**Product**
A torpedo-shaped autonomous underwater vehicle for survey work down to 300 m.

**Who needs it**
Survey teams on coasts, rivers and lakes. They work from small boats, map the bottom, then stop and look at what they find.

**Performance**
- Depth 300 m, in sea and fresh water of 0 to 30 °C; sealing to IP68
- 8 hours of survey at 2.5 knots on one charge
- 48 V on board, 1.5 kW rated
- Hovers, changes depth and turns on the spot, heeling no more than 25°
- Floats up when the power fails
- On the surface, the antenna is at least 100 mm clear of the water

**Size and handling**
- No more than 1.9 m long, 550 mm wide and 600 mm high
- No more than 90 kg in air
- Lifting points for 770 N in total

**Must fit**
- Side-scan transducers that are shaped for a hull of 275 mm diameter
- Imaging sonar, 68 x 68 x 77 mm, looking ahead
- Camera and main lamp, each 64 mm across and about 100 mm long
- Velocity log, 114 mm across, looking down
- Acoustic modem, strobe and satellite antenna, looking up
- 3 kg (weight in water) of further sensors in the bow

**Service and safety**
- Change between sea and fresh water, or add the payload, without opening any dry space
- Charge without opening the hull
- Exchange the batteries without disturbing the electronics
- Replace a damaged thruster with hand tools
- Thrusters stay dead out of the water; one outside control stops everything

**Business**
- 30 vehicles a year, built to order
- A premium product: reliability comes before cost, but tooling must suit the small number
- Processes and suppliers are open

**Design reasoning**

**What 300 m asks of the hull**

At 300 m the pressure is 1,025 x 9.81 x 300 = 3.02 MPa. The side-scan bars fix the outside at 275 mm, so I choose only what lies inside it.

A dry hull from nose to tail would need pressure-tight tubes for vertical thrusters and a domed nose round the sonar. I keep the middle dry and flood both ends, where the sensors and thrusters are rated for depth themselves. The ends then need only thin fairings and foam.

The dry part could be one tube 757 mm long. With a 6.5 mm wall it would buckle at about 6 MPa, so it would hold, but every battery change would draw the electronics too. I split it into three 6061-T6 sections of 257, 257 and 207 mm, joined by ribbed rings. Away from the screw holes, the thinnest wall is 6.5 mm: 3.02 x 137.5 / 6.5 = 64 MPa, with buckling near 18 MPa. At the ports the wall is 10 mm or more, and I estimate 150 MPa there. Each joint side has two 3.5 mm O-rings, squeezed to 2.8 mm. Depth presses the joints shut with 179 kN, so six M4 screws a side hold them only near the surface.

The flat bulkheads are the hardest-worked pieces. Taken as simply supported, a 20 mm plate of 116 mm radius sees 1.24 x 3.02 x (116/20)² = 126 MPa. A port hole at its centre can double that to 250 MPa, against a yield of 276. Some edge restraint helps, but I won't count on it before a pressure test.

At 30 a year I turn and mill hulls, rings and bulkheads from stock and hard anodise them. Fits are sized for the coating. Zinc anodes sit on bare seats. The fairings have seat rings, hatches and angled openings, which would need complicated moulds. I sinter them in PA12, which needs none.

**Staying light by less than a kilogram**

The vehicle displaces about 70.5 litres, or 72.3 kg of sea. My estimate with cables is 71.3 kg, so a little under 1 kg of lift brings it up when power fails. A drop weight would give a stronger ascent but needs a release that works after months in salt water. I leave it out for now. A leak of about a litre then sinks the vehicle, or a third of that in fresh water; whether the buyer takes that risk or wants the weight is still to be asked.

Steel plates on two trays in the belly trim it. Each tray comes off from outside by four screws, and the dry hull stays shut. A plate weighs 0.27 kg in water. For the 3 kg payload, 13 of the bow's 14 plates come out and two go into the stern.

Batteries lie in the bilge over a steel keel bar, and a float sits high in the nose. I estimate a righting moment of 10.2 N m.

**Turning with no way on**

One stern propeller with fins is simplest, but it can't turn a stopped vehicle. I use two ducted thrusters at the tail and two vertical tunnels.

Each main thruster's nose points 15° outward. With the centre of buoyancy about 820 mm from the nose, its thrust line passes 344 mm from that centre; a parallel thruster would have 170 mm. The cost is 3.4 % of forward thrust. At an estimated 80 N each, opposed thrusters give 2 x 80 x 0.344 = 55 N m of yaw.

- **Main propellers:** the motor gives 1.0 N m at 3,000 rpm, 314 W, direct drive. At the 1.5 N m peak the 6.96 mm shaft sees 23 MPa, before the pin hole's local rise. Two 608 bearings carry the shaft, and the front one takes the forward thrust. On the mount, 80 N x 53 mm is 4.2 N m, about 2 MPa in the 16 x 30 mm tenon.
- **Tunnel rotors:** 0.4 N m at 3,500 rpm, an estimated 40 N each. Holding depth takes about 9 N. These motors run flooded in water-lubricated bushes and need no seal.
- **Rudders:** their outer parts stand in the main jets, so they work at low speed. At 3.5 m/s and a force coefficient of 1.2, a blade of 7,100 mm² carries 0.5 x 1,025 x 3.5² x 0.0071 x 1.2 = 53 N. With at most 18 mm of lever that is 1 N m, against the servo's 3 N m. At its 5 N m peak the stock's broached end sees 34 MPa; cold-drawn 316 yields at 310.

No thruster pushes straight sideways, and a turn on the spot drifts: the opposed, angled pair adds 2 x 80 x sin 15° = 41 N to one side. A third tunnel would take float volume that I don't have. But the 41 N turns with the hull, and together with the yaw it equals one push 55 / 41 = 1.34 m behind the centre. Taken as a uniform rod, the hull starts to pivot 1.66² / 12 / 1.34 = 0.17 m ahead of its centre, well within its own length. Drag will shift that point, so it needs a trial.

**Keeping the sea out of the motors**

A dry pod would put 3 MPa across a turning seal, and push its 8 mm shaft inward with 152 N, nearly twice the thrust. I fill the pods with oil. A sprung piston in each nose keeps the oil above sea pressure: at mid-stroke, 11 N on 284 mm² is 0.39 bar. A seal for 1 bar is then enough at any depth. The piston's stem is flush with the nose when the charge is right.

**Getting 45 W to the water**

The electronics stand on a 3 mm folded deck. The computer's 20 W alone, over 295 mm of sheet and side flanges, would need at least 60 K. Two bought 8 mm heat pipes carry the heat to the stern bulkhead, whose other face is wet. The motor controllers are screwed to that bulkhead directly.

**Power, leads and stopping**

Two bought 48 V, 20 Ah packs hold 1.92 kWh. Over 8 hours that is 240 W. Electronics, sensors and lamps take about 110 W, which leaves 130 W for propulsion.

A blind-mate connector joins the battery rack to the deck, so the battery section pulls off whole. A long dowel guides it before the contacts meet. The wet leads of bow and tail end in keyed plugs on the bulkheads, with spare length so that the tail cone can be drawn back before these are unplugged.

A magnetic key on the shoulder enables both packs and closes the contactor's coil circuit. Two wet-sensing switches lie in the same circuit, in series: one on the bow bulkhead, and one outside on top of the tail. With the bow's alone, the main propellers could run in air when the tail is lifted first. Charging is through a capped port.

**Order of assembly**

Fittings go on the hulls first. The electronics rack slides into the control hull, the navigation section over the deck, and the battery section docks last. After a vacuum test come anodes, lifting loops, frames, floats and sensors, then the fairings. Each thruster is built and oil-filled on the bench, pushed into a foot on the tail, and held by two screws. Its connector mates as it goes in.

**Against the brief**

- Depth 300 m and IP68: to be tested. The bulkhead's port holes have the least margin. Their peak stress and life over repeated dives have to be worked out before release; if they fall short, the plate must be thicker.
- 8 hours at 2.5 knots: to be tested. At 30 % propulsive efficiency, 130 W allows 30 N of drag, a drag coefficient of 0.6 on the hull's section. That spends the whole charge: if cold or age leaves 80 %, 82 W allows only 19 N, so the drag has to be worked out first.
- 48 V, 1.5 kW: met. 29 A on the thruster bus is 1.39 kW, plus 0.11 kW.
- Hover, depth changes and turns on the spot: to be tested; thrust is estimated, and turns drift sideways.
- Heel: to be tested. At rated torque, opposed propellers add up to 1.93 N m, which gives 11°. With the payload I estimate 14°, and 19° at the surface. The 1.5 N m peak would make the last 29°, so the controllers must hold turns to rated torque.
- Floating up: to be tested by weighing. I estimate 0.9 kg spare in the sea and 0.35 kg in fresh water. At 30 °C fresh water is 0.4 % lighter, which takes 0.3 kg of that and lowers the antenna, so about one more plate must come out, with a new trim.
- Antenna clearance: to be tested. Its base is 316 mm above the axis and the highest estimated waterline 200 mm, which leaves 116 mm.
- Size: met, at 1,660 x 493 x 510 mm against 1,900 x 550 x 600.
- Mass: met. I rate handling at 78 kg, against 90. That is no floating mass: at 78 kg it would sink, so the build must come out near 71 kg.
- Lifting 770 N: met by calculation. With half the load at the stern loop's far end, 40 mm beyond its neck, a lower bar of 6 x 14 mm would see 385 x 40 / 84 = 183 MPa if it worked alone. 6061-T6 breaks at 310, and lifting gear asks for a factor of 4. So the bars are 10 mm thick, for 385 x 40 / 233 = 66 MPa and a factor of 4.7, and the loops are 39 mm high, which leaves 19 mm for a hook. Water still draining from the ends adds load, so I want a slow lift and a proof test.
- Water temperature: to be tested. In 30 °C water I estimate the computer's base at 53 to 59 °C.
- Sensors and 275 mm hull: met. The model holds the sonar at 68 x 68 x 77 mm, camera and main lamp at 64 x 100 mm and the log at 114 mm.
- 3 kg payload: missed in part. The trim change above carries its weight in the sea, but not in fresh water, where the bow tray holds only 11 plates and 7 thin shims, and the exchange needs 13 plates. All seven ports of the bow bulkhead are taken and there is no mount yet, so added sensors need their own bracket, power and memory. Their bracket must carry foam that lifts these three, and 0.35 kg more for the missing 1.3 plates.
- Trim, charging, battery and thruster service: met as described. A tunnel motor comes out by four screws, once all that covers it is off: at the bow the fairing, sensor head and floats; at the stern the rudders, main thrusters with their feet, tail cone, floats and servos.
- Stop control: met for everything that the packs feed; the strobe has its own cell. Whether it may flash on is for the buyer to say.
- Dry lock-out: missed in part. The tail's switch is 60 mm above the axis and the tops of the main propellers 42 mm, so on an even keel it comes out of the water before they do. A heel of more than 5° can bring one propeller's top out first. The circuit needs a further switch at each main thruster; until then the key comes off before a lift. How fast both switches drain needs a trial.
- Cost: not costed.

**No place yet for added sensors**

The model that follows has no bracket, power or foam for added sensors. These have to be worked out for the sensors that are chosen.

design.py (build123d, millimetres) builds the pieces and their assembly, and ends with product, the parts list, where each made piece names the folder of its shop programs. Its other words: bodies: what moves as one, the first standing still; joins: how the copies of a body hold; joints: a tree, each at 0 in the pose drawn; springs: their two ends; cables: drawn only; order: each copy with the way it comes from, and how far; show: about six seconds of the product at work; carries: the load of its use; yearly: how many are made in a year; spec: the ratings, loads, sizes and flows of such a product; drives: what moves each axis; tools: tool points with their payload; balances: it walks, flies, swims or balances. Part 1 of 5:

FILE: design.py
"""Modular torpedo-shaped autonomous underwater vehicle for 300 m: x to port, y aft from the nose, z up."""
import math
from functools import cache

from build123d import *


# ---- Hull. Heights are from the hull's axis, angles from the top toward port.
HULL_R, LENGTH, AXIS_Z = 137.5, 1660, 153
BAND_Y, BAND_W = (515, 790, 1065, 1290), 18
HULL_Y = [y + BAND_W / 2 for y in BAND_Y[:3]]
HULL_L = [b - a - BAND_W for a, b in zip(BAND_Y, BAND_Y[1:])]
PILOT_R, SEAL_R, SPIGOT_L, SKIRT_L = 128, 125, 40, 18  # 256 pilot and 250 H8 seal bore
COAT_ROOM = 0.04  # both faces of a wetted fit are anodised, and together grow this much into its gap
PILOT_PLAY, SEAL_PLAY = 0.08 + COAT_ROOM, 0.04 + COAT_ROOM  # off the spigot's radius
RING_R, RING_END_R, RING_LAND = 116, 119, 26  # bores of the coupling rings and bulkheads
GROOVE_AT, GROOVE_W, GROOVE_R, HULL_CORD = (23.5, 31), 4.8, 122.2, 3.5  # ISO 3601 grooves
PLATE_T = 20  # pressure wall of a bulkhead
JOINT_ANGLES, JOINT_SCREW_AT = range(30, 360, 60), 9
DOWEL_R, DOWEL_D, DOWEL_L, DOWEL_PROUD, PIN_FIT = 132.5, 5, 50, 25, 0.03  # a pin finds its hole 9 before the dock connector meets
PRY_ANGLES, PRY_D, PRY_R, PRY_W = (170, 350), 16, 138.5, 3  # opposed notches in the bands, to lever a joint open
DRAW_ANGLES = (160, 340)  # M6 holes in bands and hulls, for the lugs that jack a joint open or draw it shut; they line up when the pin does
DRAW_PLUG_L = 8  # nylon grub screws shut these holes; a joint is rinsed through them
RECESS_R, RECESS_RAMP, RECESSES = 131, 16.5, {"battery": (42, 165), "control": (58, 133)}  # the wall is thinner where it has no port
SEAT_W, SEAT_DEPTH, SEAT_CORD = 2.7, 1.5, 2  # ISO 3601 groove for the O-rings of all ports
STEM_RING, NECK_RING, LOG_RING = 14, 24, 40  # bores of the face seals; each lies against its groove's inner wall
NECK_D, NECK_L, NECK_PLAY, NECK_SEAL_Z, LEAD_IN = 20, 9, 0.1 + 2 * COAT_ROOM, -5, (0.8, 1.4)  # the sealed neck under plinth and bosses
PAD_Z, SPOT_R, SPOT_D = 135, 136.5, 24  # flats leave 10 of wall, spot faces 11.5: 150 MPa at a port in a flat at 300 m
WALL_SCREW_L, WALL_TAP, PAD_BOLT_X = 6, 7.1, 22  # blind M4 holes leave 3.3 of a hull's wall; in the flats they lie off the crown and end flat
FLANK_Y, FLANK_ANGLES = 1114, (83, 97, -83, -97)  # blanked holes for accessories
PITCH = {3: 0.5, 4: 0.7, 5: 0.8, 6: 1, 8: 1.25}
CLEAR = {3: 3.4, 4: 4.5, 5: 5.5, 6: 6.6, 8: 9}
SINK = {3: 6.8, 4: 9.1, 5: 11.3}  # ISO 10642 countersinks

# ---- Bow fairing and sensors
SKIN, TAIL_SKIN, SKIN_SEAT_R, SEAT_RAMP = 3, 4.5, 128.2, 7  # each fairing has seat rings inside
PRINT_PLAY = 0.3  # on a sintered bore or slot
NOSE_DOME_R, NOSE_CORNER_R, NOSE_SIDE_R, NOSE_L = 450, 32, 465, 205
WINDOW = [(-70, 22), (70, 22), (70, -25), (51, -25), (51, -58), (-51, -58), (-51, -25), (-70, -25)]
SONAR_W, SONAR_H, SONAR_Z, SONAR_Y, SONAR_BOLT = 68, 68, -19, 5, 22
EYE_X, EYE_Y, EYE_Z, EYE_D, EYE_BODY_D, EYE_HOLE_D, EYE_L = 34, 14, 71, 64, 56, 70, 92
RIM_R, CUSP_R = 0.5, 1  # the openings of camera and lamps run out of the skin at a slant: their rims, and the cusps between the eyes, are rounded
CHIN_Y, CHIN_Z, CHIN_TILT, CHIN_D, CHIN_BODY_D, CHIN_L, CHIN_LUG = 17, -100, 6, 50, 46, 90, (5, 2.5)
CRADLE_Y, CRADLE_T, CRADLE_WALL, HOOD_T = 82, 18, 5, 2
CRADLE_LEGS = [(-42, 16), (42, 16), (-11, -53), (11, -53)]
SENSOR_PLATE_T = 3

# ---- Frames and floats in the flooded ends
FRAME_T, FRAME_R, FRAME_BORE_R, POST_L, POST_D, ROD_D = 16, 127.9, 88, 62, 12, 10
FRAME_FLAT_X, FRAME_WAY = 127, (10, 125)  # on the stern ring: flats for the thrusters' feet, and the way for the probe's lead when the cone is drawn off
FAIRING_ANGLES = {"bow": range(30, 360, 60), "stern": (30, 150, 210, 330)}
FRAME_AT = PLATE_T / 2 + POST_L + FRAME_T / 2  # from the band's middle
POSTS = [(sx * 91, sz * 52) for sx in (-1, 1) for sz in (-1, 1)]
LANES, LANE_D = [(sx * 62, sz * 40) for sx in (1, -1) for sz in (1, -1)], 22
PORTS = [*LANES, (0, 0), (0, 40), (0, -40)]
ANODE_Z, ANODE_SEAT = -84, (42, 0.5)  # the seat is left bare
FLOAT_T, FLOAT_PLAY, FLOAT_R, FLOAT_SLICES = 45, 0.2, 127, 3
CHEEK_X, PLUG_CHEEK_X, STERN_FLOAT_R = 52, 78, (123.5, 111, 95)  # the cheeks at the bulkheads leave room for fingers round the plugs
BOW_ROD_L = 2 * FLOAT_SLICES * FLOAT_T
SENSOR_PLATE_Y = BAND_Y[0] - FRAME_AT - FRAME_T / 2 - BOW_ROD_L - SENSOR_PLATE_T

# ---- Trim. Steel plates lie on two flush trays in the belly, which come off from outside
TRIM_PLATE, SHIM_T, TRIM_PITCH, TRIM_STUD_X, TRIM_SEAT = (100, 40, 10), 1, 41, 30, -122
TRIM_Y, TRIM_STUD_L = {"bow": 226, "stern": 1340}, {"bow": 65, "stern": 75}
TRIM_STACKS = {"bow": [(5, 0), (4, 0), (5, 0)], "stern": [(2, 2)]}  # plates and shims, as trimmed for the sea
HATCH_X, HATCH_EAR_X, HATCH_EAR_R, HATCH_EAR_L, HATCH_SCREW_ANGLE = 52, 69, 133.5, {"bow": 92, "stern": 44}, 27

# ---- Lifting loops
LOOP_L, LOOP_H, LOOP_W, LOOP_WALL, LOOP_R = 102, 39, 14, 10, 14
LOOP_START = {"bow": 2, "stern": 20}  # from the band's middle
LOOP_NECK, LOOP_THROAT_Z, LOOP_FOOT_L, LOOP_BOLTS = 68, 115, 29, (76, 97)

# ---- Tunnel thrusters
TUNNEL_Y, TUNNEL_MOUTH_D, TUNNEL_LIP_BORE = {"bow": 343, "stern": 1480}, {"bow": 92, "stern": 100}, {"bow": 86, "stern": 92}
TUNNEL_R, TUNNEL_WALL, TUNNEL_BELT_R = 43, 4, 50
TUNNEL_BOLTS = [(sx * 17, sz * 98) for sx in (-1, 1) for sz in (-1, 1)]
BASE_R, BASE_H, BASE_ARM_R, BASE_ARM_W, BASE_ARMS = 21, 12, 44.6, 8, range(45, 360, 90)
BELL_R, BELL_Z, STATOR_R, STATOR_Z = 20, (-30, -1), 16, (-21, -3)
STEM_R, STEM_BORE_R, STEM_FLANGE_R, STEM_Z = 5, 3.5, 9, (-24, 14)
LIP_FLANGE = (5, 2.5)  # width and thickness inside the fairing
CONE_SCREW_X, BELL_SCREW_X = 14, 10

# ---- Tail
TAIL_ANGLE, TAIL_BLEND_R, TIP_R, TIP_L, TIP_SCREW_R, GUIDE_D = 29, 465, 24, 28, 26, 25
FIN_ANGLES, FIN_T, FIN_ROOT_T = range(45, 360, 90), 4, 14
FIN_SEAM, FIN_TIP, FIN_HEEL = ((1467, 146), (1646, 82)), ((1506, 200), (1651, 195)), ((1440, 111), (1642, 20))
FIN_SLOT, FIN_RIB, FIN_TONGUE, RIB_TAPER = (1476, 1612), (1500, 1600), 13, 0.08
FIN_SCREW_Y, RIB_SCREW = (1486, 1566), (1522, 106)
PROBE_Y, PROBE_ANGLE, PROBE_SCREW_X = 1354, 25, 11.5
TAIL_SWITCH_Y = 1595  # on the cone's top, where it runs straight and is a little higher than the propellers
STOCK_Y, STOCK_D, STOCK_X, STOCK_HOLE_D = 1568, 10, (40.5, 110), 22
RUDDER_LEAD, RUDDER_CHORD, RUDDER_T, RUDDER_TIP_X, RUDDER_ROOT_X, RUDDER_RANGE = 18, 72, 10, 180, 81, 30
RUDDER_BOSS_R, RUDDER_SCREW_X, SERVO_HEX = 8.5, (91, 103), (6, 6.5)  # the hexagon's flats and length
BRACKET_X, BRACKET_BOSS_R = (40, 46, 62), 9  # inner face, outer face, end of the boss
BRACKET_BOLTS, SERVO_BOLTS = [(-32, 12), (-32, -12)], [(y, z) for y in (-6, 6) for z in (17, -32)]

# ---- Main thrusters. Along a pod, z runs forward from the duct's exit.
DUCT_X, DUCT_Y, TOE = 170, 1514, 15
DUCT_R, DUCT_EXIT_R, THROAT_R, DUCT_L, PROP_R, HUB_R, HUB_Z = 54, 49, 43.5, 58, 42.3, 18, (10, 40)
POD_R, POD_Z, POD_NOSE_Z, SPINNER_Z = 27.5, (66, 188), 216, -19
POD_BORE_R, POD_SPIGOT_L, POD_SCREW_AT, POD_GROOVE_AT = 23.5, 20, 5, 13
POD_PILOT_R, POD_PILOT_L, WAVE_GAP = 24.2, 9, 0.8  # the pilot lets the O-ring pass the screw holes
MOTOR_R, MOTOR_Z, ROTOR_R, PIN_Z, DUCT_SCREW_R = 23, (116, 166), 13.5, 36, 18
BEARING_Z = (POD_Z[0] + POD_SPIGOT_L - 7, POD_Z[1] - POD_SPIGOT_L)
CLAMP_Z, CLAMP_L, CLAMP_R, CLAMP_GAP, EAR_Y, EAR_T, CLAMP_FILLET = 97, 34, 31.5, 0.2, 42.5, 5, 4.5
CLAMP_SCREWS = [(y, CLAMP_Z + z) for y in (-38, 38) for z in (-9, 9)]
WEB_T, WEB_FLARE, WEB_ROOT, WEB_END, FOOT_SEAT = 10, (41, 12.5), (46, 10), 53, 65  # from the pod's axis; the flare holds the penetrator
TENON, TENON_R, TENON_LEAD, TENON_PLAY, WEB_SCREW_Z = (16, 30), 3.5, 0.8, 0.1 + 2 * COAT_ROOM, 9.5  # the web ends in a tenon, which two upright screws hold in the foot
FOOT_Y, FOOT_X, FOOT_H, FOOT_T, FOOT_BOLT_Z, HEEL_Y = (1352, 1440), (137, 127), 34, 7, 9.5, 1433  # front and rear of the underside
SLEEVE = (6.4, 10, FOOT_X[0] - FRAME_FLAT_X)  # spacers that spare the nylon the mount screws' load
ENTRY_THREAD, ENTRY_STEM, ENTRY_HEAD, ENTRY_SEAT_R, LEAD_HOLE_D = (10, 1), 5, (16, 5), 26.2, 6.6  # a pod's cable entry is screwed onto a spot face
# A plug in the tenon meets a socket on the frame ring through a hole in the tail cone. Lengths are from the pod's axis
LINE_D, LINE_NOSE_D, LINE_STEM, LINE_MOUTH, LINE_LAP, LINE_END = 16, 12, (10, 10), 74, 10, 108
LINE_WALL, LINE_WALL_R, LINE_PAD, LINE_BOLT = (80, 88), 13, (104, 22, 5), (110, 17)  # the socket's bracket; its pad's inner edge, half width and thickness

# ---- Fittings on the hull
PORT_Y, PORT_ANGLE, BOSS, BOSS_CORNER_R, BOSS_H, CAP_R, CAP_H = 725, 25, (62, 66), 8, 6, 26, 12.5
BOSS_SCREWS = [(sx * PAD_BOLT_X, sy * 25) for sx in (-1, 1) for sy in (-1, 1)]
VACUUM_ANGLE = -70  # the vacuum port is on the starboard flank
SCAN_Y, SCAN_ANGLE, SCAN_W, SCAN_H, SCAN_TAIL, SCAN_SCREW_Y, SCAN_STEM_Y = (438, 765), 110, 26, 22, 28, (560, 745), 720
HEAD_Y, HEAD_H, HEAD_FLATS, PLINTH_H = 892, 66, (46, 3, 15), 17  # spanner flats: across, from and to
PLINTH = [(14, 75), (38, 36), (38, -36), (14, -75), (-14, -75), (-38, -36), (-38, 36), (-14, 75)]
PLINTH_SCREWS = [(sx * PAD_BOLT_X, sy * 36) for sx in (-1, 1) for sy in (-1, 1)]
STROBE_Y, STROBE_R, STROBE_Z = 1013, 27, (SPOT_R, 193)
LOG_Y, LOG_R, LOG_NECK_R = 898, 57, 18
MAST_Y, MAST_PLATE_L, MAST_PLATE_HALF, MAST_PLATE_T, MAST_SOCKET_Y = 1187, 138, 16, 4, 32
MAST_PLATE_SCREWS = [(a, y) for a in (-13, 13) for y in (-60, 52)]  # angle and station
MAST_BOLTS = [(a, y) for a in (-7, 7) for y in (-20, 20)]
MAST_Z = (HULL_R + MAST_PLATE_T, 166, 196, 309, 357)  # foot, collar, stem, cap, top
MAST_STEM, MAST_CAP = ((31, 88), (25, 78)), (31, 84)
MAST_CAP_SCREWS = [(sx * x, y) for sx in (-1, 1) for x, y in ((15, -62), (26, 0), (15, 62))]
SKID_Y, SKID_L, SKID_HALF, SKID_T, SKID_SCREW, SKID_HOLE_D = 1224, 56, 38, 2, 20, 5

# ---- Racks
RACK_RODS, TRAY_BOLTS, DECK_BOLTS = [(-72, 76), (72, 76)], [(-28, -82), (28, -82)], [(-80, -4), (80, -4)]
DISC_R, DISC_T, SHEET_T, BEND_R = 115.6, 3, 3, 3
TRAY_L, TRAY_Z, TRAY_W, TRAY_TAB_H = 248, -95, 120, 25
DECK_L, DECK_Z, DECK_W, DECK_SIDE, DECK_TAB_X, DECK_TAB_H, DECK_NOTCH = 470, -20, 204, 20, (66, 92), 26, 52
TRAY_Y, DECK_Y = BAND_Y[0] + PLATE_T / 2, BAND_Y[3] - PLATE_T / 2 - DECK_L
BATTERY, BATTERY_BEVEL, BATTERY_GAP, BATTERY_Y = (96, 210, 101), 31, 4, 653  # the packs are bevelled to lie in the bilge, on a steel keel
BATTERY_SCREWS = [(sx * 50, y) for sx in (-1, 1) for y in (-80, 0, 80)]
KEEL, KEEL_SCREWS = (80, 170, 15), [(sx * 15, sy * 60) for sx in (-1, 1) for sy in (-1, 1)]
DOCK_Z, DOCK_FLANGE, DOCK_BACK, DOCK_SCREW_X = 74, (88, 30, 6), (60, 20, 8), 38  # the connector between the two racks
DECK_END, TRAY_END = DECK_Y + DECK_L, TRAY_Y + TRAY_L
# The hulls' own leads pass the rack discs in these ways, and plug into sockets on the discs' open faces.
WAY_ANGLES, WAY_D, WAY_R = (PORT_ANGLE, -PORT_ANGLE, SCAN_ANGLE, -SCAN_ANGLE), 30, 112
PANEL_SPOTS, DECK_SOCKET = [(16, 101), (-16, 101), (84, 22), (-84, 22), (86, -14), (50, -92), (-50, -92)], (-86, 1026)

# ---- Cooling. A heat pipe along each edge of the deck turns up onto the stern bulkhead, whose other face is in the sea
PIPE_D, PIPE_L, PIPE_BEND_R, PIPE_LEG, PIPE_X, PIPE_LEAN = 8, 400, 24, 82, 97, 10  # the upright leg leans inward
BLOCK, BLOCK_BORE, PIPE_Z, PIPE_SIDE = (20, 50, 14), 8.2, 8, 6  # the pipe's axis lies so far from a block's base, and from its outer side
BLOCK_BOLTS, BLOCK_STUD_L = [(-9.5, -15), (-9.5, 15)], 25  # from the pipe's axis
BLOCK_Y, BLOCK_RISE = (975, 1070), 52  # two blocks beside computer and converters, and one up the leg


# ======== Places
def station(y, x=0, z=0):
    return Pos(x, y, AXIS_Z + z)


def radial(angle, y, r):
    """On a body that lies along y, with z pointing outward."""
    return Pos(0, y, 0) * Rot(0, angle, 0) * Pos(0, 0, r)


def spoke(angle, z, r):
    """On a body that stands along z, with z pointing outward."""
    return Rot(0, 0, angle) * Pos(r, 0, z) * Rot(0, 90, 0)


FORE, AFT, TO_PORT, TO_STARBOARD, DOWN = Rot(90, 0, 0), Rot(-90, 0, 0), Rot(0, 90, 0), Rot(0, -90, 0), Rot(180, 0, 0)
HULL = station(0)
SIDES = [HULL, HULL * Rot(0, 180, 0)]
BULKHEADS = [station(BAND_Y[0]), station(BAND_Y[3]) * Rot(0, 0, 180)]  # +y is the dry side
FRAMES = [b * Pos(0, -FRAME_AT, 0) for b in BULKHEADS]
TUNNELS = [station(TUNNEL_Y["bow"]), station(TUNNEL_Y["stern"]) * Rot(0, 0, 180)]
PODS = [s * Pos(DUCT_X, DUCT_Y, 0) * Rot(0, 0, TOE) * FORE for s in SIDES]
STOCKS = [s * Pos(0, STOCK_Y, 0) for s in SIDES]
FIN_Y, TAIL_Y = FIN_SEAM[0][0], BAND_Y[3] + BAND_W / 2
FINS = [HULL * radial(a, FIN_Y, 0) for a in FIN_ANGLES]
EYES = [station(EYE_Y, x, EYE_Z) * FORE for x in (EYE_X, -EYE_X)]
CHIN = station(CHIN_Y, 0, CHIN_Z) * Rot(CHIN_TILT, 0, 0) * FORE
PORT_BOSSES = [HULL * radial(a, PORT_Y, PAD_Z) for a in (PORT_ANGLE, -PORT_ANGLE)]  # the charging socket, and the key
SCANS = [HULL * radial(a, SCAN_STEM_Y, HULL_R) for a in (SCAN_ANGLE, -SCAN_ANGLE)]
PLINTH_AT, LOG_AT, MAST_AT = station(HEAD_Y, z=PAD_Z), HULL * radial(180, LOG_Y, PAD_Z), station(MAST_Y)


def tail_r(y):
    """The tail cone's radius at a station."""
    slope = math.radians(TAIL_ANGLE)
    start = LENGTH - (HULL_R - TIP_R) / math.tan(slope) - TAIL_BLEND_R * math.tan(slope / 2)
    if y > start + TAIL_BLEND_R * math.sin(slope):
        return TIP_R + (LENGTH - y) * math.tan(slope)
    return HULL_R - TAIL_BLEND_R + math.sqrt(TAIL_BLEND_R**2 - max(y - start, 0) ** 2)


def seam_r(y):
    (y0, r0), (y1, r1) = FIN_SEAM
    return r0 + (r1 - r0) * (y - y0) / (y1 - y0)


PROBE_AT = HULL * radial(PROBE_ANGLE, PROBE_Y, tail_r(PROBE_Y) - 1.5)
TAIL_SWITCH_AT = station(TAIL_SWITCH_Y, z=tail_r(TAIL_SWITCH_Y)) * Rot(-TAIL_ANGLE, 0, 0)  # square to the skin

# Boxed units: size, sockets on the lid, and places. Each is screwed down flat on heat-conducting paste,
# the motor controllers on the stern bulkhead, whose other face is in the sea.
on_deck = lambda x, y, side: station(y, x, DECK_Z) if side > 0 else station(y, x, DECK_Z - SHEET_T) * DOWN
on_bulkhead = lambda x, z, turned: station(DECK_END, x, z) * FORE * Rot(0, 0, turned)
ESC = "Motor controller"
UNITS = {
    "Inertial unit": ((76, 76, 52), [(-20, 20), (20, 20)], [on_deck(0, 862, 1)]),
    "Computer": ((110, 104, 38), [(-45, -36), (45, -36), (0, -36), (20, -36), (0, 38), (22, 38), (-22, 38), (-44, 38)], [on_deck(0, 985, 1)]),
    "Ethernet switch": ((92, 44, 20), [(36, -10), (20, -10), (4, -10), (30, 12), (-30, 12)], [on_deck(0, 1084, 1)]),
    "Contactor": ((44, 44, 40), [(0, -10), (14, 12)], [on_deck(52, 868, -1)]),
    "Converter 12 V": ((42, 58, 14), [(0, 18), (0, -18)], [on_deck(-56, 1072, -1)]),
    "Converter 24 V": ((42, 58, 14), [(0, 18), (-9, -18), (9, -18)], [on_deck(0, 1072, -1)]),
    "Converter 7 V": ((42, 58, 14), [(0, 18), (0, -18)], [on_deck(56, 1072, -1)]),
    ESC: ((36, 66, 16), [(0, 22), (-9, 0), (9, 0), (0, -22)], [on_bulkhead(*at) for at in ((-31, -10, 180), (0, 74, 90), (0, -74, -90), (31, -10, 180))]),
}
LUG, LUG_T, PLUG_H = 9, 3.5, 7
unit_places = lambda name: UNITS[name][2]


def unit_lugs(name):
    w, l, _ = UNITS[name][0]
    return [(sx * (w / 2 - 7), sy * (l + LUG) / 2) for sx in (-1, 1) for sy in (-1, 1) if w > 60 or sx == sy]


def unit_screws(name):
    return [at * Pos(x, y, LUG_T) for at in unit_places(name) for x, y in unit_lugs(name)]


# The heat pipes and their blocks, port first. A block's bolts lie inboard.
PIPES = [on_bulkhead(way * PIPE_X, DECK_Z + PIPE_Z, way * PIPE_LEAN) * Pos(0, 0, PIPE_Z) for way in (1, -1)]
BLOCK_TURNS = [Pos(), Rot(0, 0, 180)]
DECK_BLOCKS = [on_deck(way * PIPE_X, y, 1) * turned for way, turned in zip((1, -1), BLOCK_TURNS) for y in BLOCK_Y]
STERN_BLOCKS = [at * Pos(0, BLOCK_RISE, -PIPE_Z) * turned for at, turned in zip(PIPES, BLOCK_TURNS)]
block_bolts = lambda blocks, z: [at * Pos(x, y, z) for at in blocks for x, y in BLOCK_BOLTS]


# ======== Features
def outline(points, plane=Plane.XY):
    """A closed sketch. A third number reaches that point by an arc of that radius (clockwise if positive)."""
    with BuildSketch(plane) as s:
        with BuildLine():
            for a, b in zip(points, [*points[1:], points[0]]):
                RadiusArc(a[:2], b[:2], b[2]) if len(b) > 2 else Line(a[:2], b[:2])
        make_face()
    return s.sketch


def rounded(points, radius, plane=Plane.XY):
    """A polygon with all its corners rounded."""
    with BuildSketch(plane) as s:
        add(outline(points))
        fillet(s.vertices(), radius)
    return s.sketch


def turn(points, axis=Axis.Z, mode=Mode.ADD):
    """Revolves a section of (radius, length along the axis) points."""
    revolve(outline(points, Plane.XZ if axis == Axis.Z else Plane.XY), axis, mode=mode)


def spin(outside, inside=None, grooves=(), axis=Axis.Z):
    """A lathe piece: its outside, less its bore, less grooves (from, width, root radius). Both lists rise along the axis."""
    solid = lambda edge: [(0, edge[0][1])] * (edge[0][0] > 0) + list(edge) + [(0, edge[-1][1])] * (edge[-1][0] > 0)
    turn(solid(outside), axis)
    if inside:
        turn(solid(inside), axis, Mode.SUBTRACT)
    for start, width, root in grooves:
        turn([(root, start), (root + 9, start), (root + 9, start + width), (root, start + width)], axis, Mode.SUBTRACT)


def rod(d, start, end, places=(Pos(),), mode=Mode.ADD):
    """Cylinders along the z of each place."""
    with Locations(*[p * Pos(0, 0, (start + end) / 2) for p in places]):
        Cylinder(d / 2, abs(end - start), mode=mode)


def bore(d, start, end, places=(Pos(),)):
    rod(d, start, end, places, Mode.SUBTRACT)


def block(x, y, z, places=(Pos(),), mode=Mode.ADD):
    """Boxes between two values on each axis."""
    with Locations(*[p * Pos(sum(x) / 2, sum(y) / 2, sum(z) / 2) for p in places]):
        Box(x[1] - x[0], y[1] - y[0], z[1] - z[0], mode=mode)


def notch(x, y, z, places=(Pos(),)):
    block(x, y, z, places, Mode.SUBTRACT)


def both(half):
    return (-half, half)


def hole(at, d, depth, **more):
    """A drilled hole that goes in against the z of its place; depth is to the end of the full diameter."""
    return dict(at=at, d=d, depth=depth, **more)


def tapped(at, m, depth, pitch=None):
    step = pitch or PITCH[m]
    return hole(at, round(m - step + 0.01, 1), round(depth + 1.6 * step, 1), tap=m, tap_depth=depth, pitch=step)


def sunk(at, m, depth):
    return hole(at, CLEAR[m], depth, countersink=SINK[m])


def drill(holes):
    """Cuts holes with their drill points, threads at the major diameter and countersinks."""
    cutters = []
    for h in holes:
        r, top, lead = h["d"] / 2, h.get("tap", h.get("ream", h["d"])) / 2, h.get("lead", 0.6)
        edge = [(0, -h["depth"] - r * math.tan(math.radians(h.get("point", 31)))), (r, -h["depth"])]
        if top > r:
            wide = h.get("tap_depth", h["depth"] - 0.5)
            edge += [(r, -wide), (top, -wide)]
        if "countersink" in h:
            edge += [(top, top - h["countersink"] / 2), (h["countersink"] / 2, 0)]
        edge += [(edge[-1][0], lead), (0, lead)]
        cutters.append(h["at"] * Solid.revolve(outline(edge, Plane.XZ).face(), 360, Axis.Z))
    add(cutters, mode=Mode.SUBTRACT)


def hex_socket(flats, top, deep):
    with BuildSketch(Plane.XY.offset(top)) as s:
        RegularPolygon(flats / 2, 6, major_radius=False)
    extrude(s.sketch, -deep, mode=Mode.SUBTRACT)


def neck_bore(d, places):
    """The bore for a sealed neck, with a 30 degree lead-in that is wider than the neck's O-ring."""
    r, (wide, deep) = d / 2, LEAD_IN
    cutter = Solid.revolve(outline([(0, 0), (r + wide, 0), (r, -deep), (r, -13), (0, -13)], Plane.XZ).face(), 360, Axis.Z)
    add([at * cutter for at in places], mode=Mode.SUBTRACT)


def face_groove(ring):
    """For an O-ring of that bore, in a face that bears at z = 0."""
    turn([(ring / 2, 0), (ring / 2 + SEAT_W, 0), (ring / 2 + SEAT_W, SEAT_DEPTH), (ring / 2, SEAT_DEPTH)], mode=Mode.SUBTRACT)


def ring_groove(d, z=NECK_SEAL_Z):
    """For the O-ring round a neck that stands in a bore of that diameter: from, width, root radius."""
    return (z - SEAT_W / 2, SEAT_W, d / 2 - SEAT_DEPTH)


def sealed_neck(d, length, ring):
    """A neck under z = 0 with an O-ring round it, and a second one in the face above."""
    r = (d - NECK_PLAY) / 2
    spin([(r - 0.5, -length), (r, 0.5 - length), (r, 0)], grooves=[ring_groove(d)])
    face_groove(ring)


def hull_sector(section, half, mode=Mode.ADD):
    """Revolves a section of (radius, station) points so far to each side of the keel line."""
    revolve(outline([(y, -r) for r, y in section], Plane.YZ.rotated((0, -half, 0))), Axis.Y, 2 * half, mode=mode)


def insert_holes(m, places):
    bore(m + 1, -INSERT_L[m] - 4, 0.5, places)


INSERT_L = {3: 4, 4: 6, 5: 8}
ACROSS = Plane.XZ  # a sketch of (x, z); it extrudes toward the nose


def spots(points, y, way):
    """Places on a face across the hull."""
    return [Pos(x, y, z) * way for x, z in points]


def flat_spots(points, z=0, way=Pos()):
    return [Pos(x, y, z) * way for x, y in points]


# ======== Pressure hull
def hull_outside(length):
    return [(HULL_R - 0.4, 0), (HULL_R, 0.4), (HULL_R, length - 0.4), (HULL_R - 0.4, length)]


def hull_recess(name):
    start, end = RECESSES[name]
    return [(SEAL_R, start), (RECESS_R, start + RECESS_RAMP), (RECESS_R, end - RECESS_RAMP), (SEAL_R, end)]


def hull_inside(length, recess=()):
    """Pilot, then a 20 degree lead-in to the seal bore, at both ends."""
    mouth = [(PILOT_R + 0.5, 0), (PILOT_R, 0.5), (PILOT_R, 16), (SEAL_R + 1.2, 17.8), (SEAL_R, 21)]
    return [*mouth, *recess, *[(r, length - y) for r, y in mouth[::-1]]]


def joint_holes(length):
    ends = (JOINT_SCREW_AT, length - JOINT_SCREW_AT)
    return [*[sunk(radial(a, y, HULL_R), 4, 11) for y in ends for a in JOINT_ANGLES], *[tapped(radial(a, y, HULL_R), 6, 11.6) for y in ends for a in DRAW_ANGLES],
            *[hole(Pos(0, y, -DOWEL_R) * way, DOWEL_D + 0.2, DOWEL_PROUD + 1, countersink=DOWEL_D + 1.6) for y, way in ((0, FORE), (length, AFT))]]


pad_holes = lambda pad, points: [tapped(pad * at, 4, WALL_TAP) | {"point": 0} for at in flat_spots(points)]
PORT_PADS, VACUUM_SPOT = [radial(a, PORT_Y - HULL_Y[0], PAD_Z) for a in (PORT_ANGLE, -PORT_ANGLE)], radial(VACUUM_ANGLE, PORT_Y - HULL_Y[0], SPOT_R)
PORT_PAD_L, PORT_PAD_HOLES = BOSS[1] + 1, [pad_holes(pad, BOSS_SCREWS) for pad in PORT_PADS]
BATTERY_HULL_HOLES = joint_holes(HULL_L[0]) + [
    *[tapped(radial(a, y - HULL_Y[0], HULL_R), 4, WALL_TAP) for a in both(SCAN_ANGLE) for y in SCAN_SCREW_Y],
    *[hole(radial(a, SCAN_STEM_Y - HULL_Y[0], HULL_R), 11.7, 15, ream=12, countersink=13) for a in both(SCAN_ANGLE)]]


def hull_flat(length, pads):
    notch(both(30), both(length / 2), (0, 5), pads)


def fitting_port(spot):
    """A spot face, and M12 x 1.5 through the wall."""
    bore(SPOT_D, 0, 2, [spot])
    bore(12, -13, 0, [spot])


@cache
def make_battery_hull():
    with BuildPart() as p:
        spin(hull_outside(HULL_L[0]), hull_inside(HULL_L[0], hull_recess("battery")), axis=Axis.Y)
        hull_flat(PORT_PAD_L, PORT_PADS)
        neck_bore(NECK_D, PORT_PADS)
        fitting_port(VACUUM_SPOT)
        drill(BATTERY_HULL_HOLES + sum(PORT_PAD_HOLES, []))
    return p.part


PLINTH_PAD, LOG_PAD = Pos(0, HEAD_Y - HULL_Y[1], PAD_Z), radial(180, LOG_Y - HULL_Y[1], PAD_Z)
STROBE_PAD, MAST_SPOT = Pos(0, STROBE_Y - HULL_Y[1], STROBE_Z[0]), Pos(0, MAST_Y + MAST_SOCKET_Y - HULL_Y[2], SPOT_R)
PLINTH_PAD_L, LOG_PAD_L = 2 * PLINTH[0][1] + 1, 56
LOG_SCREWS = [(sx * PAD_BOLT_X, sy * PAD_BOLT_X) for sx in (-1, 1) for sy in (-1, 1)]
NAVIGATION_PAD_HOLES = [pad_holes(PLINTH_PAD, PLINTH_SCREWS) + pad_holes(STROBE_PAD, [(0, 0)]), pad_holes(LOG_PAD, LOG_SCREWS)]


@cache
def make_navigation_hull():
    with BuildPart() as p:
        spin(hull_outside(HULL_L[1]), hull_inside(HULL_L[1]), axis=Axis.Y)
        hull_flat(PLINTH_PAD_L, [PLINTH_PAD])
        hull_flat(LOG_PAD_L, [LOG_PAD])
        bore(2 * STROBE_R + 1, 0, 6, [STROBE_PAD])
        neck_bore(NECK_D, [PLINTH_PAD])
        neck_bore(2 * LOG_NECK_R, [LOG_PAD])
        drill(joint_holes(HULL_L[1]) + sum(NAVIGATION_PAD_HOLES, []))
    return p.part


SKID_SCREWS = [180 - SKID_SCREW, 180 + SKID_SCREW]
FLANK_HOLES = [tapped(radial(a, FLANK_Y - HULL_Y[2], HULL_R), 3, 7) | {"countersink": SINK[3]} for a in FLANK_ANGLES]
CONTROL_HULL_HOLES = joint_holes(HULL_L[2]) + FLANK_HOLES + [
    tapped(radial(a, y - HULL_Y[2], HULL_R), 4, WALL_TAP) for a, y in [*[(a, SKID_Y) for a in SKID_SCREWS], *[(a, MAST_Y + y) for a, y in MAST_PLATE_SCREWS]]]


@cache
def make_control_hull():
    with BuildPart() as p:
        spin(hull_outside(HULL_L[2]), hull_inside(HULL_L[2], hull_recess("control")), axis=Axis.Y)
        fitting_port(MAST_SPOT)
        drill(CONTROL_HULL_HOLES)
    return p.part


# The pale band is the rib of a ring or bulkhead; the hulls bear on its faces. Lengths are from the band's middle.
RIB, SPIGOT_END, SKIRT_END = BAND_W / 2, BAND_W / 2 + SPIGOT_L, BAND_W / 2 + SKIRT_L
PILOT, SEAL = PILOT_R - PILOT_PLAY, SEAL_R - SEAL_PLAY
SPIGOT = [(HULL_R, RIB - 0.4), (HULL_R - 0.4, RIB), (PILOT, RIB), (PILOT, RIB + 14.5), (SEAL, RIB + 17.5), (SEAL, SPIGOT_END - 2.5), (SEAL - 0.9, SPIGOT_END)]
SPIGOT_BORE = [(RING_R, RING_LAND), (RING_END_R, RING_LAND + 6), (RING_END_R, SPIGOT_END - 0.6), (RING_END_R + 0.6, SPIGOT_END)]
SPIGOT_GROOVES = [(RIB + at, GROOVE_W, GROOVE_R) for at in GROOVE_AT]
flipped = lambda edge: [(r, -y) for r, y in edge[::-1]]
RING_OUTSIDE, RING_INSIDE = flipped(SPIGOT) + SPIGOT, flipped(SPIGOT_BORE) + SPIGOT_BORE
RING_GROOVES = SPIGOT_GROOVES + [(-y - w, w, r) for y, w, r in SPIGOT_GROOVES]
DOWEL_HOLE = hole(Pos(0, RIB, -DOWEL_R) * AFT, DOWEL_D - 0.2, BAND_W + 1.5, ream=DOWEL_D - PIN_FIT)
spigot_holes = lambda way: [tapped(radial(a, way * (RIB + JOINT_SCREW_AT), PILOT), 4, 7.5) for a in JOINT_ANGLES]
BAND_HOLES = [DOWEL_HOLE, *[tapped(radial(a, 0, HULL_R), 6, 10) for a in DRAW_ANGLES], *spigot_holes(1)]
RING_HOLES = BAND_HOLES + spigot_holes(-1)
pry_notches = lambda way: [radial(a, way * RIB, PRY_R) * (AFT if way > 0 else FORE) for a in PRY_ANGLES]


@cache
def make_coupling_ring():
    with BuildPart() as p:
        spin(RING_OUTSIDE, RING_INSIDE, RING_GROOVES, Axis.Y)
        bore(PRY_D, -PRY_W, 0, pry_notches(1) + pry_notches(-1))
        drill(RING_HOLES)
    return p.part


FACE = PLATE_T / 2
BULKHEAD_OUTSIDE = [(PILOT - 1, -SKIRT_END), (PILOT, 1 - SKIRT_END), *flipped(SPIGOT[:3]), *SPIGOT]
BULKHEAD_DRY = [(0, FACE), (RING_R - 2, FACE), (RING_R, FACE + 2), *SPIGOT_BORE]
BULKHEAD_WET = [(RING_END_R + 2.6, -SKIRT_END), (RING_END_R + 2, 0.6 - SKIRT_END), (RING_END_R + 2, -FACE - 6), (RING_END_R - 4, -FACE), (0, -FACE)]
WET_PORTS, ANODE_SPOT = spots(PORTS, -FACE, FORE), Pos(0, ANODE_SEAT[1] - FACE, ANODE_Z) * FORE
BULKHEAD_WET_HOLES = [*[tapped(at, 6, 11.5) for at in [*spots(POSTS, -FACE, FORE), ANODE_SPOT]], *[tapped(at, 8, 13) for at in spots([(0, z) for z in LOOP_BOLTS], -FACE, FORE)]]
BULKHEAD_DRY_HOLES = [*[tapped(at, 6, 11.5) for at in spots(RACK_RODS, FACE, AFT)], *[tapped(at, 5, 10.5) for at in spots(TRAY_BOLTS + DECK_BOLTS, FACE, AFT)],
                      *[tapped(BULKHEADS[1].inverse() * at * Pos(0, 0, -LUG_T), 3, 6) for at in unit_screws(ESC)],
                      *[tapped(BULKHEADS[1].inverse() * at, 3, 7.5) for at in block_bolts(STERN_BLOCKS, 0)]]


@cache
def make_bulkhead():
    with BuildPart() as p:
        spin(BULKHEAD_OUTSIDE, BULKHEAD_DRY, SPIGOT_GROOVES, Axis.Y)
        turn([(0, -SKIRT_END), *BULKHEAD_WET], Axis.Y, Mode.SUBTRACT)
        bore(12, -PLATE_T, 0, WET_PORTS)  # M12 x 1.5
        bore(ANODE_SEAT[0], 0, ANODE_SEAT[1], [ANODE_SPOT])
        bore(PRY_D, -PRY_W, 0, pry_notches(1))
        drill(BULKHEAD_WET_HOLES + BULKHEAD_DRY_HOLES + BAND_HOLES)
    return p.part


# ======== Fittings on the hull
BOSS_NECK_R, BOSS_TOP, BOSS_FLOOR, BOSS_CHAMFER = 18, BOSS_H + 7, 4, 2
BOSS_CROWN = [(BOSS_NECK_R, BOSS_H), (BOSS_NECK_R, BOSS_TOP - 0.7), (BOSS_NECK_R - 0.7, BOSS_TOP)]
BOSS_INSIDE = [(6, -NECK_L), (6, BOSS_FLOOR), (14, BOSS_FLOOR), (14, BOSS_TOP - 0.5), (14.5, BOSS_TOP)]
BOSS_HOLES = [sunk(at, 4, BOSS_H + 0.5) for at in flat_spots(BOSS_SCREWS, BOSS_H)]


def boss_outline():
    with BuildSketch() as s:
        RectangleRounded(*BOSS, BOSS_CORNER_R)
    return s.sketch


@cache
def boss_flange():
    """Four screws hold it, so that no torque on a cap reaches its seals."""
    with BuildPart(mode=Mode.PRIVATE) as p:
        extrude(boss_outline(), BOSS_H)
        chamfer(p.edges().group_by(Axis.Z)[-1], BOSS_CHAMFER)
        sealed_neck(NECK_D, NECK_L, NECK_RING)
        drill(BOSS_HOLES)
    return p.part


@cache
def make_port_boss():
    """M36 x 1 for its cap, M12 x 1.5 for the charging socket."""
    with BuildPart() as p:
        add(boss_flange())
        spin(BOSS_CROWN, BOSS_INSIDE)
    return p.part


CAP_THREAD_L, RUN_OUT, CAP_DISC = 8.6, 2.8, (14, 1.2)
CAP_OUTSIDE = [(CAP_R - 0.5, 0), (CAP_R, 0.5), (CAP_R, CAP_H - 4.5), (CAP_R - 6, CAP_H), (sum(CAP_DISC), CAP_H), (CAP_DISC[0], CAP_H + CAP_DISC[1])]
CAP_INSIDE = [(BOSS_NECK_R + SEAT_W, 0), (BOSS_NECK_R + SEAT_W, SEAT_DEPTH), (BOSS_NECK_R + 0.1, SEAT_DEPTH), (BOSS_NECK_R + 0.1, RUN_OUT), (BOSS_NECK_R, RUN_OUT),
              (BOSS_NECK_R, CAP_THREAD_L), (BOSS_NECK_R - 0.5, CAP_THREAD_L), (BOSS_NECK_R - 0.5, CAP_THREAD_L + 1.6), (0, CAP_THREAD_L + 1.6)]
CAP_HOLES = [hole(spoke(a, 4.5, CAP_R), 3, 3) for a in (90, 270)]  # for a hook spanner


@cache
def make_port_cap():
    with BuildPart() as p:
        spin(CAP_OUTSIDE, CAP_INSIDE)
        drill(CAP_HOLES)
    return p.part


# The key screws onto a closed M20 x 1 stud by four turns. It squeezes an O-ring on the stud's end, whose friction keeps it from turning back
STUD_R, STUD_H, SWITCH_WELL = 10, 5.5, (10.5, 15, 18)  # the well's core, thread length and depth
KEY_PITCH, KEY_TURNS, KEY_RING, KEY_RING_GAP = 1, 4, 15, 1.6
KEY_CROWN = [(STUD_R, BOSS_H), (STUD_R, BOSS_H + STUD_H - 0.6), (STUD_R - 0.6, BOSS_H + STUD_H)]
KEY_RUN_OUT = STUD_H - KEY_TURNS * KEY_PITCH


@cache
def make_key_boss():
    """The stop switch is screwed from inside into a blind M12 x 1.5 well."""
    core_d, thread_l, deep = SWITCH_WELL
    with BuildPart() as p:
        add(boss_flange())
        spin(KEY_CROWN)
        bore(12, -NECK_L, thread_l - NECK_L)
        bore(core_d, -NECK_L, deep - NECK_L)
    return p.part


KEY_R, KEY_H, KEY_RIB, MAGNET = 23, 10.5, (25, 4.5), (8, 2)  # the rib's width, and where it starts
KEY_OUTSIDE = [(KEY_R - 0.5, 0), (KEY_R, 0.5), (KEY_R, KEY_RIB[1] + 1), (KEY_R - 7, KEY_H)]
KEY_CORE_R, KEY_FLOOR, MAGNET_SEAT_D = KEY_RING / 2 + SEAT_CORD, STUD_H + KEY_RING_GAP, MAGNET[0] - 0.2  # the ring stays behind the thread; the magnet is tight in the acetal
KEY_INSIDE = [(STUD_R + 0.6, 0), (STUD_R + 0.1, 0.5), (STUD_R + 0.1, KEY_RUN_OUT), (STUD_R, KEY_RUN_OUT), (STUD_R, STUD_H), (KEY_CORE_R, STUD_H), (KEY_CORE_R, KEY_FLOOR),
              (MAGNET_SEAT_D / 2, KEY_FLOOR), (MAGNET_SEAT_D / 2, KEY_FLOOR + MAGNET[1])]
KEY_HOLES = [hole(Pos(0, 6.2, KEY_H), 1.5, KEY_H - KEY_FLOOR + 0.5)]  # a vent, so that depth cannot lock it


@cache
def make_key():
    with BuildPart() as p:
        spin(KEY_OUTSIDE, KEY_INSIDE)
        notch((KEY_RIB[0] / 2, KEY_R), both(KEY_R), (KEY_RIB[1], KEY_H), [Pos(), Rot(0, 0, 180)])
        drill(KEY_HOLES)
    return p.part


PLINTH_CORNER_R, PLINTH_SEAT = 8, 10


@cache
def make_plinth():
    with BuildPart() as p:
        extrude(rounded(PLINTH, PLINTH_CORNER_R), PLINTH_H, (0, 0, 1))
        chamfer(p.edges().group_by(Axis.Z)[-1], 1)
        sealed_neck(NECK_D, NECK_L, NECK_RING)
        bore(12, -NECK_L, PLINTH_H)  # M12 x 1.5
        bore(CLEAR[4], 0, PLINTH_H, flat_spots(PLINTH_SCREWS))
        bore(8, PLINTH_SEAT, PLINTH_H, flat_spots(PLINTH_SCREWS))
    return p.part


def rolled_plate(length, half, thick):
    """A plate that lies under the hull."""
    hull_sector([(HULL_R, -length / 2), (HULL_R, length / 2), (HULL_R + thick, length / 2), (HULL_R + thick, -length / 2)], half)


MAST_PLATE_CORNER_R, MAST_PLATE_HOLE_D = 5, 24
MAST_PLATE_HOLES = [*[sunk(radial(180 + a, y, MAST_Z[0]), 4, 5) for a, y in MAST_PLATE_SCREWS], *[sunk(radial(180 + a, y, HULL_R) * DOWN, 4, 5) for a, y in MAST_BOLTS]]


@cache
def make_mast_plate():
    with BuildPart() as p:
        rolled_plate(MAST_PLATE_L, MAST_PLATE_HALF, MAST_PLATE_T)
        fillet(p.edges().sort_by(SortBy.LENGTH)[:4], MAST_PLATE_CORNER_R)
        bore(MAST_PLATE_HOLE_D, -2, MAST_PLATE_T + 1, [radial(180, MAST_SOCKET_Y, HULL_R)])
        drill(MAST_PLATE_HOLES)
    return p.part


def boat(width, length, z, radius=4):
    """A streamlined mast section: straight flanks and blunt points."""
    half = [(width / 4, -length / 2), (width / 2, -length / 4), (width / 2, length / 4), (width / 4, length / 2)]
    return rounded(half + [(-x, -y) for x, y in half], radius, Plane.XY.offset(z))


MAST_FLOOR, ANTENNA_PAD, FLOOD_Z, WATER_SWITCH_Z, COMPASS_Y = 4, 3, 157, 149, -67
ANTENNA_SCREWS, COMPASS_SCREWS = [(0, -48), (0, 48)], [(x, COMPASS_Y) for x in both(4.5)]

MAST_DRAINS = [*[(sx * 21, sy * 32) for sx in (-1, 1) for sy in (-1, 1)], (0, 72)]  # they empty the cap as it comes up
SWITCH_LUG_Y, SWITCH_LUG_W, SWITCH_LUG_H = (64, 70), 12, 12  # holds the upper water switch beside the antenna, with its head over the aft drain
SWITCH_LUG_SEAT = Pos(0, SWITCH_LUG_Y[1], MAST_Z[3] - MAST_Z[1] + MAST_FLOOR + SWITCH_LUG_H) * AFT
MAST_VENTS, MAST_INSERT_R = [(sx * 14, sy * 26) for sx in (-1, 1) for sy in (-1, 1)], 167.6
mast_bolts = lambda r, z=0: [Pos(0, 0, -z) * radial(a, y, r) * DOWN for a, y in MAST_BOLTS]


@cache
def make_mast_foot():
    high = MAST_Z[1] - MAST_Z[0]
    with BuildPart() as p:
        with BuildSketch(Plane.XY.offset(high)):
            RectangleRounded(52, 78, 3)
            SlotOverall(124, 38, rotation=90)
            SlotOverall(108, 25, rotation=90, mode=Mode.SUBTRACT)
        extrude(amount=-high - 3)
        add(Pos(0, -70, -MAST_Z[0]) * core(MAST_Z[0]), mode=Mode.SUBTRACT)
        bore(CLEAR[4], -40, 0, mast_bolts(HULL_R, MAST_Z[0]))
        bore(6, 10, 20, [Pos(0, sy * 43, 0) * spoke(sy * 90 + a, FLOOD_Z - MAST_Z[0], 0) for sy in (-1, 1) for a in both(50)])  # flood holes
        bore(6, 10, 20, [Pos(0, -43, 0) * spoke(-90, WATER_SWITCH_Z - MAST_Z[0], 0)])
        notch(both(30), both(4), (-3, 0.5))  # drains
    return p.part


@cache
def make_mast_stem():
    collar, top = MAST_Z[2] - MAST_Z[1], MAST_Z[3] - MAST_Z[1]
    floor, lug = top + MAST_FLOOR, SWITCH_LUG_Y[1] - SWITCH_LUG_Y[0]
    with BuildPart() as p:
        with BuildSketch():
            RectangleRounded(60, 74, 3)
            SlotOverall(116, 42, rotation=90)
        extrude(amount=collar)
        loft([boat(*MAST_STEM[0], collar), boat(*MAST_STEM[1], top)])
        with BuildSketch(Plane.XY.offset(top)):
            Ellipse(*MAST_CAP)
        extrude(amount=MAST_FLOOR)
        rod(10, floor, floor + ANTENNA_PAD, flat_spots(ANTENNA_SCREWS))  # the water runs off under the antenna
        block(both(SWITCH_LUG_W / 2), SWITCH_LUG_Y, (floor, floor + SWITCH_LUG_H))
        rod(SWITCH_LUG_W, -lug, 0, [SWITCH_LUG_SEAT])
        drill([hole(SWITCH_LUG_SEAT, 6, lug, countersink=7.5)])
        with BuildSketch():
            SlotOverall(104, 25, rotation=90)
        extrude(amount=collar - 5, mode=Mode.SUBTRACT)
        loft([boat(MAST_STEM[0][0] - 7, MAST_STEM[0][1] - 7, collar - 6, 2), boat(MAST_STEM[1][0] - 5, MAST_STEM[1][1] - 7, floor + 1, 2)], mode=Mode.SUBTRACT)  # passes the antenna's plug
        bore(5, -12, 1, mast_bolts(MAST_INSERT_R, MAST_Z[1]))
        bore(CLEAR[4], top, floor, flat_spots(MAST_CAP_SCREWS))
        bore(CLEAR[3], top, floor + ANTENNA_PAD, flat_spots(ANTENNA_SCREWS + COMPASS_SCREWS))
        bore(8, top, floor, flat_spots(MAST_DRAINS))
    return p.part


def mast_dome(inset):
    """An upright elliptic wall under a low crown."""
    (a, b), high = (r - inset for r in MAST_CAP), MAST_Z[4] - MAST_Z[3] - MAST_FLOOR - inset
    with BuildPart(mode=Mode.PRIVATE) as p:
        turn([(0, 0), (a, 0), (a, high - 12), (a - 3, high - 7.5, -6), (0, high, -56)])
        scale(by=(1, b / a, 1), about=(0, 0, 0))
    return p.part


@cache
def make_mast_cap():
    with BuildPart() as p:
        add(mast_dome(0))
        add(mast_dome(2.5), mode=Mode.SUBTRACT)
        rod(9, 0, 14, flat_spots(MAST_CAP_SCREWS))
        insert_holes(4, flat_spots(MAST_CAP_SCREWS, 0, DOWN))
        bore(3, 30, 50, flat_spots(MAST_VENTS))
    return p.part


@cache
def make_belly_plate():
    with BuildPart() as p:
        rolled_plate(SKID_L, SKID_HALF, SKID_T)
        bore(SKID_HOLE_D, -1, SKID_T + 1, [radial(a, 0, HULL_R) for a in SKID_SCREWS])
    return p.part


def loop_outline(start):
    """The loop's side view as (distance from the band's middle, height): foot on the bulkhead, neck through the fairing, ring on top."""
    base, foot, throat = HULL_R + 0.5, FACE + LOOP_FOOT_L, SKIRT_END + 4
    with BuildSketch() as s:
        with Locations((start + LOOP_L / 2, base + LOOP_H / 2)):
            RectangleRounded(LOOP_L, LOOP_H, LOOP_R)
        Polygon((FACE, 66), (foot, 66), (foot, 106), (LOOP_NECK, 116), (LOOP_NECK, base + 1), (throat, base + 1), (throat, LOOP_THROAT_Z), (FACE, LOOP_THROAT_Z), align=None)
        blend = lambda v: 100 < v.Y < base + 0.5 and any(abs(v.X - x) < 0.1 for x in (throat, foot, LOOP_NECK))
        fillet([v for v in s.vertices() if blend(v)], 3.5)
        with Locations((start + LOOP_L / 2, base + LOOP_H / 2)):
            RectangleRounded(LOOP_L - 2 * LOOP_WALL, LOOP_H - 2 * LOOP_WALL, LOOP_R - LOOP_WALL, mode=Mode.SUBTRACT)
    return s.sketch


LOOP_HOLES = [hole(Pos(FACE + LOOP_FOOT_L, z, LOOP_W / 2) * TO_PORT, CLEAR[8], LOOP_FOOT_L + 0.5) for z in LOOP_BOLTS]


def lifting_loop(end):
    with BuildPart() as p:
        extrude(loop_outline(LOOP_START[end]), LOOP_W, (0, 0, 1))
        drill(LOOP_HOLES)
    return p.part


@cache
def make_bow_loop():
    return lifting_loop("bow")


@cache
def make_stern_loop():
    return lifting_loop("stern")


LOOP_ON_BULKHEAD = Location(Plane((LOOP_W / 2, 0, 0), (0, -1, 0), (-1, 0, 0)))


# ======== Bow fairing and tail cone, sintered here
BOW_END = BAND_Y[0] - RIB


def seat_rings(wall_r):
    """A fairing's inside from the band outward: it bears on the bulkhead's skirt and on the frame ring."""
    near, far = FRAME_AT - FRAME_T / 2 - 1, FRAME_AT + FRAME_T / 2 + 1
    return [(SKIN_SEAT_R + 1, RIB), (SKIN_SEAT_R, RIB + 1), (SKIN_SEAT_R, SKIRT_END - 6), (wall_r, SKIRT_END - 6 + SEAT_RAMP),
            (wall_r, near - SEAT_RAMP), (SKIN_SEAT_R, near), (SKIN_SEAT_R, far), (wall_r, far + SEAT_RAMP)]


@cache
def nose_body(inset):
    with BuildPart(mode=Mode.PRIVATE) as p:
        with BuildSketch() as s:
            with Locations((0, NOSE_DOME_R)):
                Circle(NOSE_DOME_R - inset)
            with Locations((HULL_R - NOSE_SIDE_R, NOSE_L)):
                Circle(NOSE_SIDE_R - inset, mode=Mode.INTERSECT)
            Rectangle(2 * HULL_R, NOSE_L, align=Align.MIN, mode=Mode.INTERSECT)
            fillet([v for v in s.vertices() if v.X > 1 and v.Y < NOSE_L - 1], NOSE_CORNER_R - inset)
            if inset:
                Polygon((0, NOSE_L), (HULL_R - inset, NOSE_L), *[(r, BAND_Y[0] - y) for r, y in seat_rings(HULL_R - inset)[::-1]], (0, BOW_END), align=None)
            else:
                Polygon((0, NOSE_L), (HULL_R, NOSE_L), (HULL_R, BOW_END), (0, BOW_END), align=None)
        revolve(axis=Axis.Y)
    return p.part


@cache
def tail_body(inset, end=LENGTH):
    """From the last band aft, in the hull's frame."""
    slope = math.radians(TAIL_ANGLE)
    knee = LENGTH - (HULL_R - TIP_R) / math.tan(slope) - inset * math.tan(slope / 2)
    with BuildPart(mode=Mode.PRIVATE) as p:
        with BuildSketch() as s:
            Polygon((0, TAIL_Y), (HULL_R - inset, TAIL_Y), (HULL_R - inset, knee), (tail_r(end) - inset / math.cos(slope), end), (0, end), align=None)
            fillet([v for v in s.vertices() if abs(v.Y - knee) < 0.1], TAIL_BLEND_R - inset)
        revolve(axis=Axis.Y)
    return p.part


BOW_SCREWS = [radial(a, BAND_Y[0] - FRAME_AT, HULL_R - 0.2) for a in FAIRING_ANGLES["bow"]]
TAIL_SCREWS = [radial(a, BAND_Y[3] + FRAME_AT, tail_r(BAND_Y[3] + FRAME_AT) - 0.5) for a in FAIRING_ANGLES["stern"]]
foot_spots = lambda x, y: [Rot(0, a, 0) * Pos(x, y, z) * TO_PORT for a in (0, 180) for z in both(FOOT_BOLT_Z)]
TOE_SEATS, HEEL_SEATS = foot_spots(FOOT_X[0], BAND_Y[3] + FRAME_AT), foot_spots(FOOT_X[1], HEEL_Y)
TIP_SCREWS = [radial(a, LENGTH - TIP_L + 8, TIP_SCREW_R) * AFT for a in FIN_ANGLES]
LOOP_SLOT = both(LOOP_W / 2 + 0.4)
from_hull = lambda place: HULL.inverse() * place


def foot_edge(out, ends=FOOT_Y):
    """A thruster's foot from above, so far out from its underside: level at toe and heel, and along the pod between them."""
    toe, off_axis = math.radians(TOE), FOOT_SEAT - out
    knee = lambda x: (x, DUCT_Y - (x - DUCT_X) / math.tan(toe) - off_axis / math.sin(toe))
    return [(FOOT_X[0] + out, ends[0]), knee(FOOT_X[0] + out), knee(FOOT_X[1] + out), (FOOT_X[1] + out, ends[1])]


def foot_band(inner, outer, play=0):
    ends = (FOOT_Y[0] - play, FOOT_Y[1] + play)
    return outline(foot_edge(inner, ends) + foot_edge(outer, ends)[::-1])


def fin_rib(play=0):
    """The wedge on the tail cone that a fin's root sits on"""
    with BuildPart(mode=Mode.PRIVATE) as p:
        for y, way in zip(FIN_RIB, (-1, 1)):
            top, half, high = seam_r(y) - FIN_TONGUE - 0.5, FIN_T / 2 + play, 32
            with BuildSketch(ACROSS.offset(-y - way * play)):
                Polygon((-half, top + play), (-half - RIB_TAPER * high, top - high), (half + RIB_TAPER * high, top - high), (half, top + play), align=None)
        loft(ruled=True)
    return p.part


def sonar_window(wider=0):
    with BuildSketch() as s:
        Polygon(*WINDOW[::-1], align=None)
        fillet(s.vertices().group_by(Axis.Y)[0], 12)
        fillet([v for v in s.vertices() if v.Y > WINDOW[2][1] - 1], 4)
        if wider:
            offset(amount=wider)
    return s.sketch


HATCH_L = {end: len(stacks) * TRIM_PITCH + 3 for end, stacks in TRIM_STACKS.items()}
HATCH_INSERT_L, STUD_DEPTH = 5, 7.5
hatch_screws = lambda end, r, y=0: [radial(180 + a, y + along, r) for a in both(HATCH_SCREW_ANGLE) for along in both(HATCH_EAR_L[end] / 2 - 11)]
trim_stacks = lambda end: [TRIM_PITCH * (k - (len(TRIM_STACKS[end]) - 1) / 2) for k in range(len(TRIM_STACKS[end]))]
trim_studs = lambda end: [Pos(x, y, TRIM_SEAT) for y in trim_stacks(end) for x in both(TRIM_STUD_X)]


def hatch_rim(end):
    """Spares a thick rim from a fairing's hollow, for the inserts of its trim tray."""
    front, back = (TRIM_Y[end] + y for y in both(HATCH_EAR_L[end] / 2 + 3))
    hull_sector([(HULL_R, front - SEAT_RAMP), (SKIN_SEAT_R, front), (SKIN_SEAT_R, back), (HULL_R, back + SEAT_RAMP)], HATCH_SCREW_ANGLE + 7, Mode.SUBTRACT)


def hatch_room(end, top, play=0):
    """What a trim tray fills, as high as top, before it is trimmed to the skin: its middle, and an ear at each side."""
    with BuildPart(mode=Mode.PRIVATE) as p:
        block(both(HATCH_EAR_X - play), both(HATCH_EAR_L[end] / 2 - play), (-HULL_R - 1, -100))
        add(Pos(0, -LENGTH / 2, 0) * core(HATCH_EAR_R), mode=Mode.SUBTRACT)
        block(both(HATCH_X - play), both(HATCH_L[end] / 2 - play), (-HULL_R - 1, top))
    return p.part


def cut_hatch(end):
    add(Pos(0, TRIM_Y[end], 0) * hatch_room(end, -100), mode=Mode.SUBTRACT)
    insert_holes(4, hatch_screws(end, HATCH_EAR_R, TRIM_Y[end]))


def trim_tray(end, skin):
    with BuildPart() as p:
        add(hatch_room(end, TRIM_SEAT, PRINT_PLAY))
        add(Pos(0, -TRIM_Y[end], 0) * skin, mode=Mode.INTERSECT)
        bore(6, -INSERT_L[5] - 0.5, 0, trim_studs(end))
        drill([sunk(at, 4, 5) for at in hatch_screws(end, HULL_R - 0.3)])
    return p.part


@cache
def make_bow_trim_tray():
    return trim_tray("bow", nose_body(0))


@cache
def make_stern_trim_tray():
    return trim_tray("stern", tail_body(0))


TRIM_HOLES = [hole(Pos(x, 0, TRIM_PLATE[2]), CLEAR[5], TRIM_PLATE[2] + 0.5) for x in both(TRIM_STUD_X)]


def trim_piece(thick):
    with BuildPart() as p:
        with BuildSketch():
            Rectangle(*TRIM_PLATE[:2])
            circles(CLEAR[5], [(x, 0) for x in both(TRIM_STUD_X)])
        extrude(amount=thick)
    return p.part


@cache
def make_trim_weight():
    return trim_piece(TRIM_PLATE[2])


@cache
def make_trim_shim():
    return trim_piece(SHIM_T)
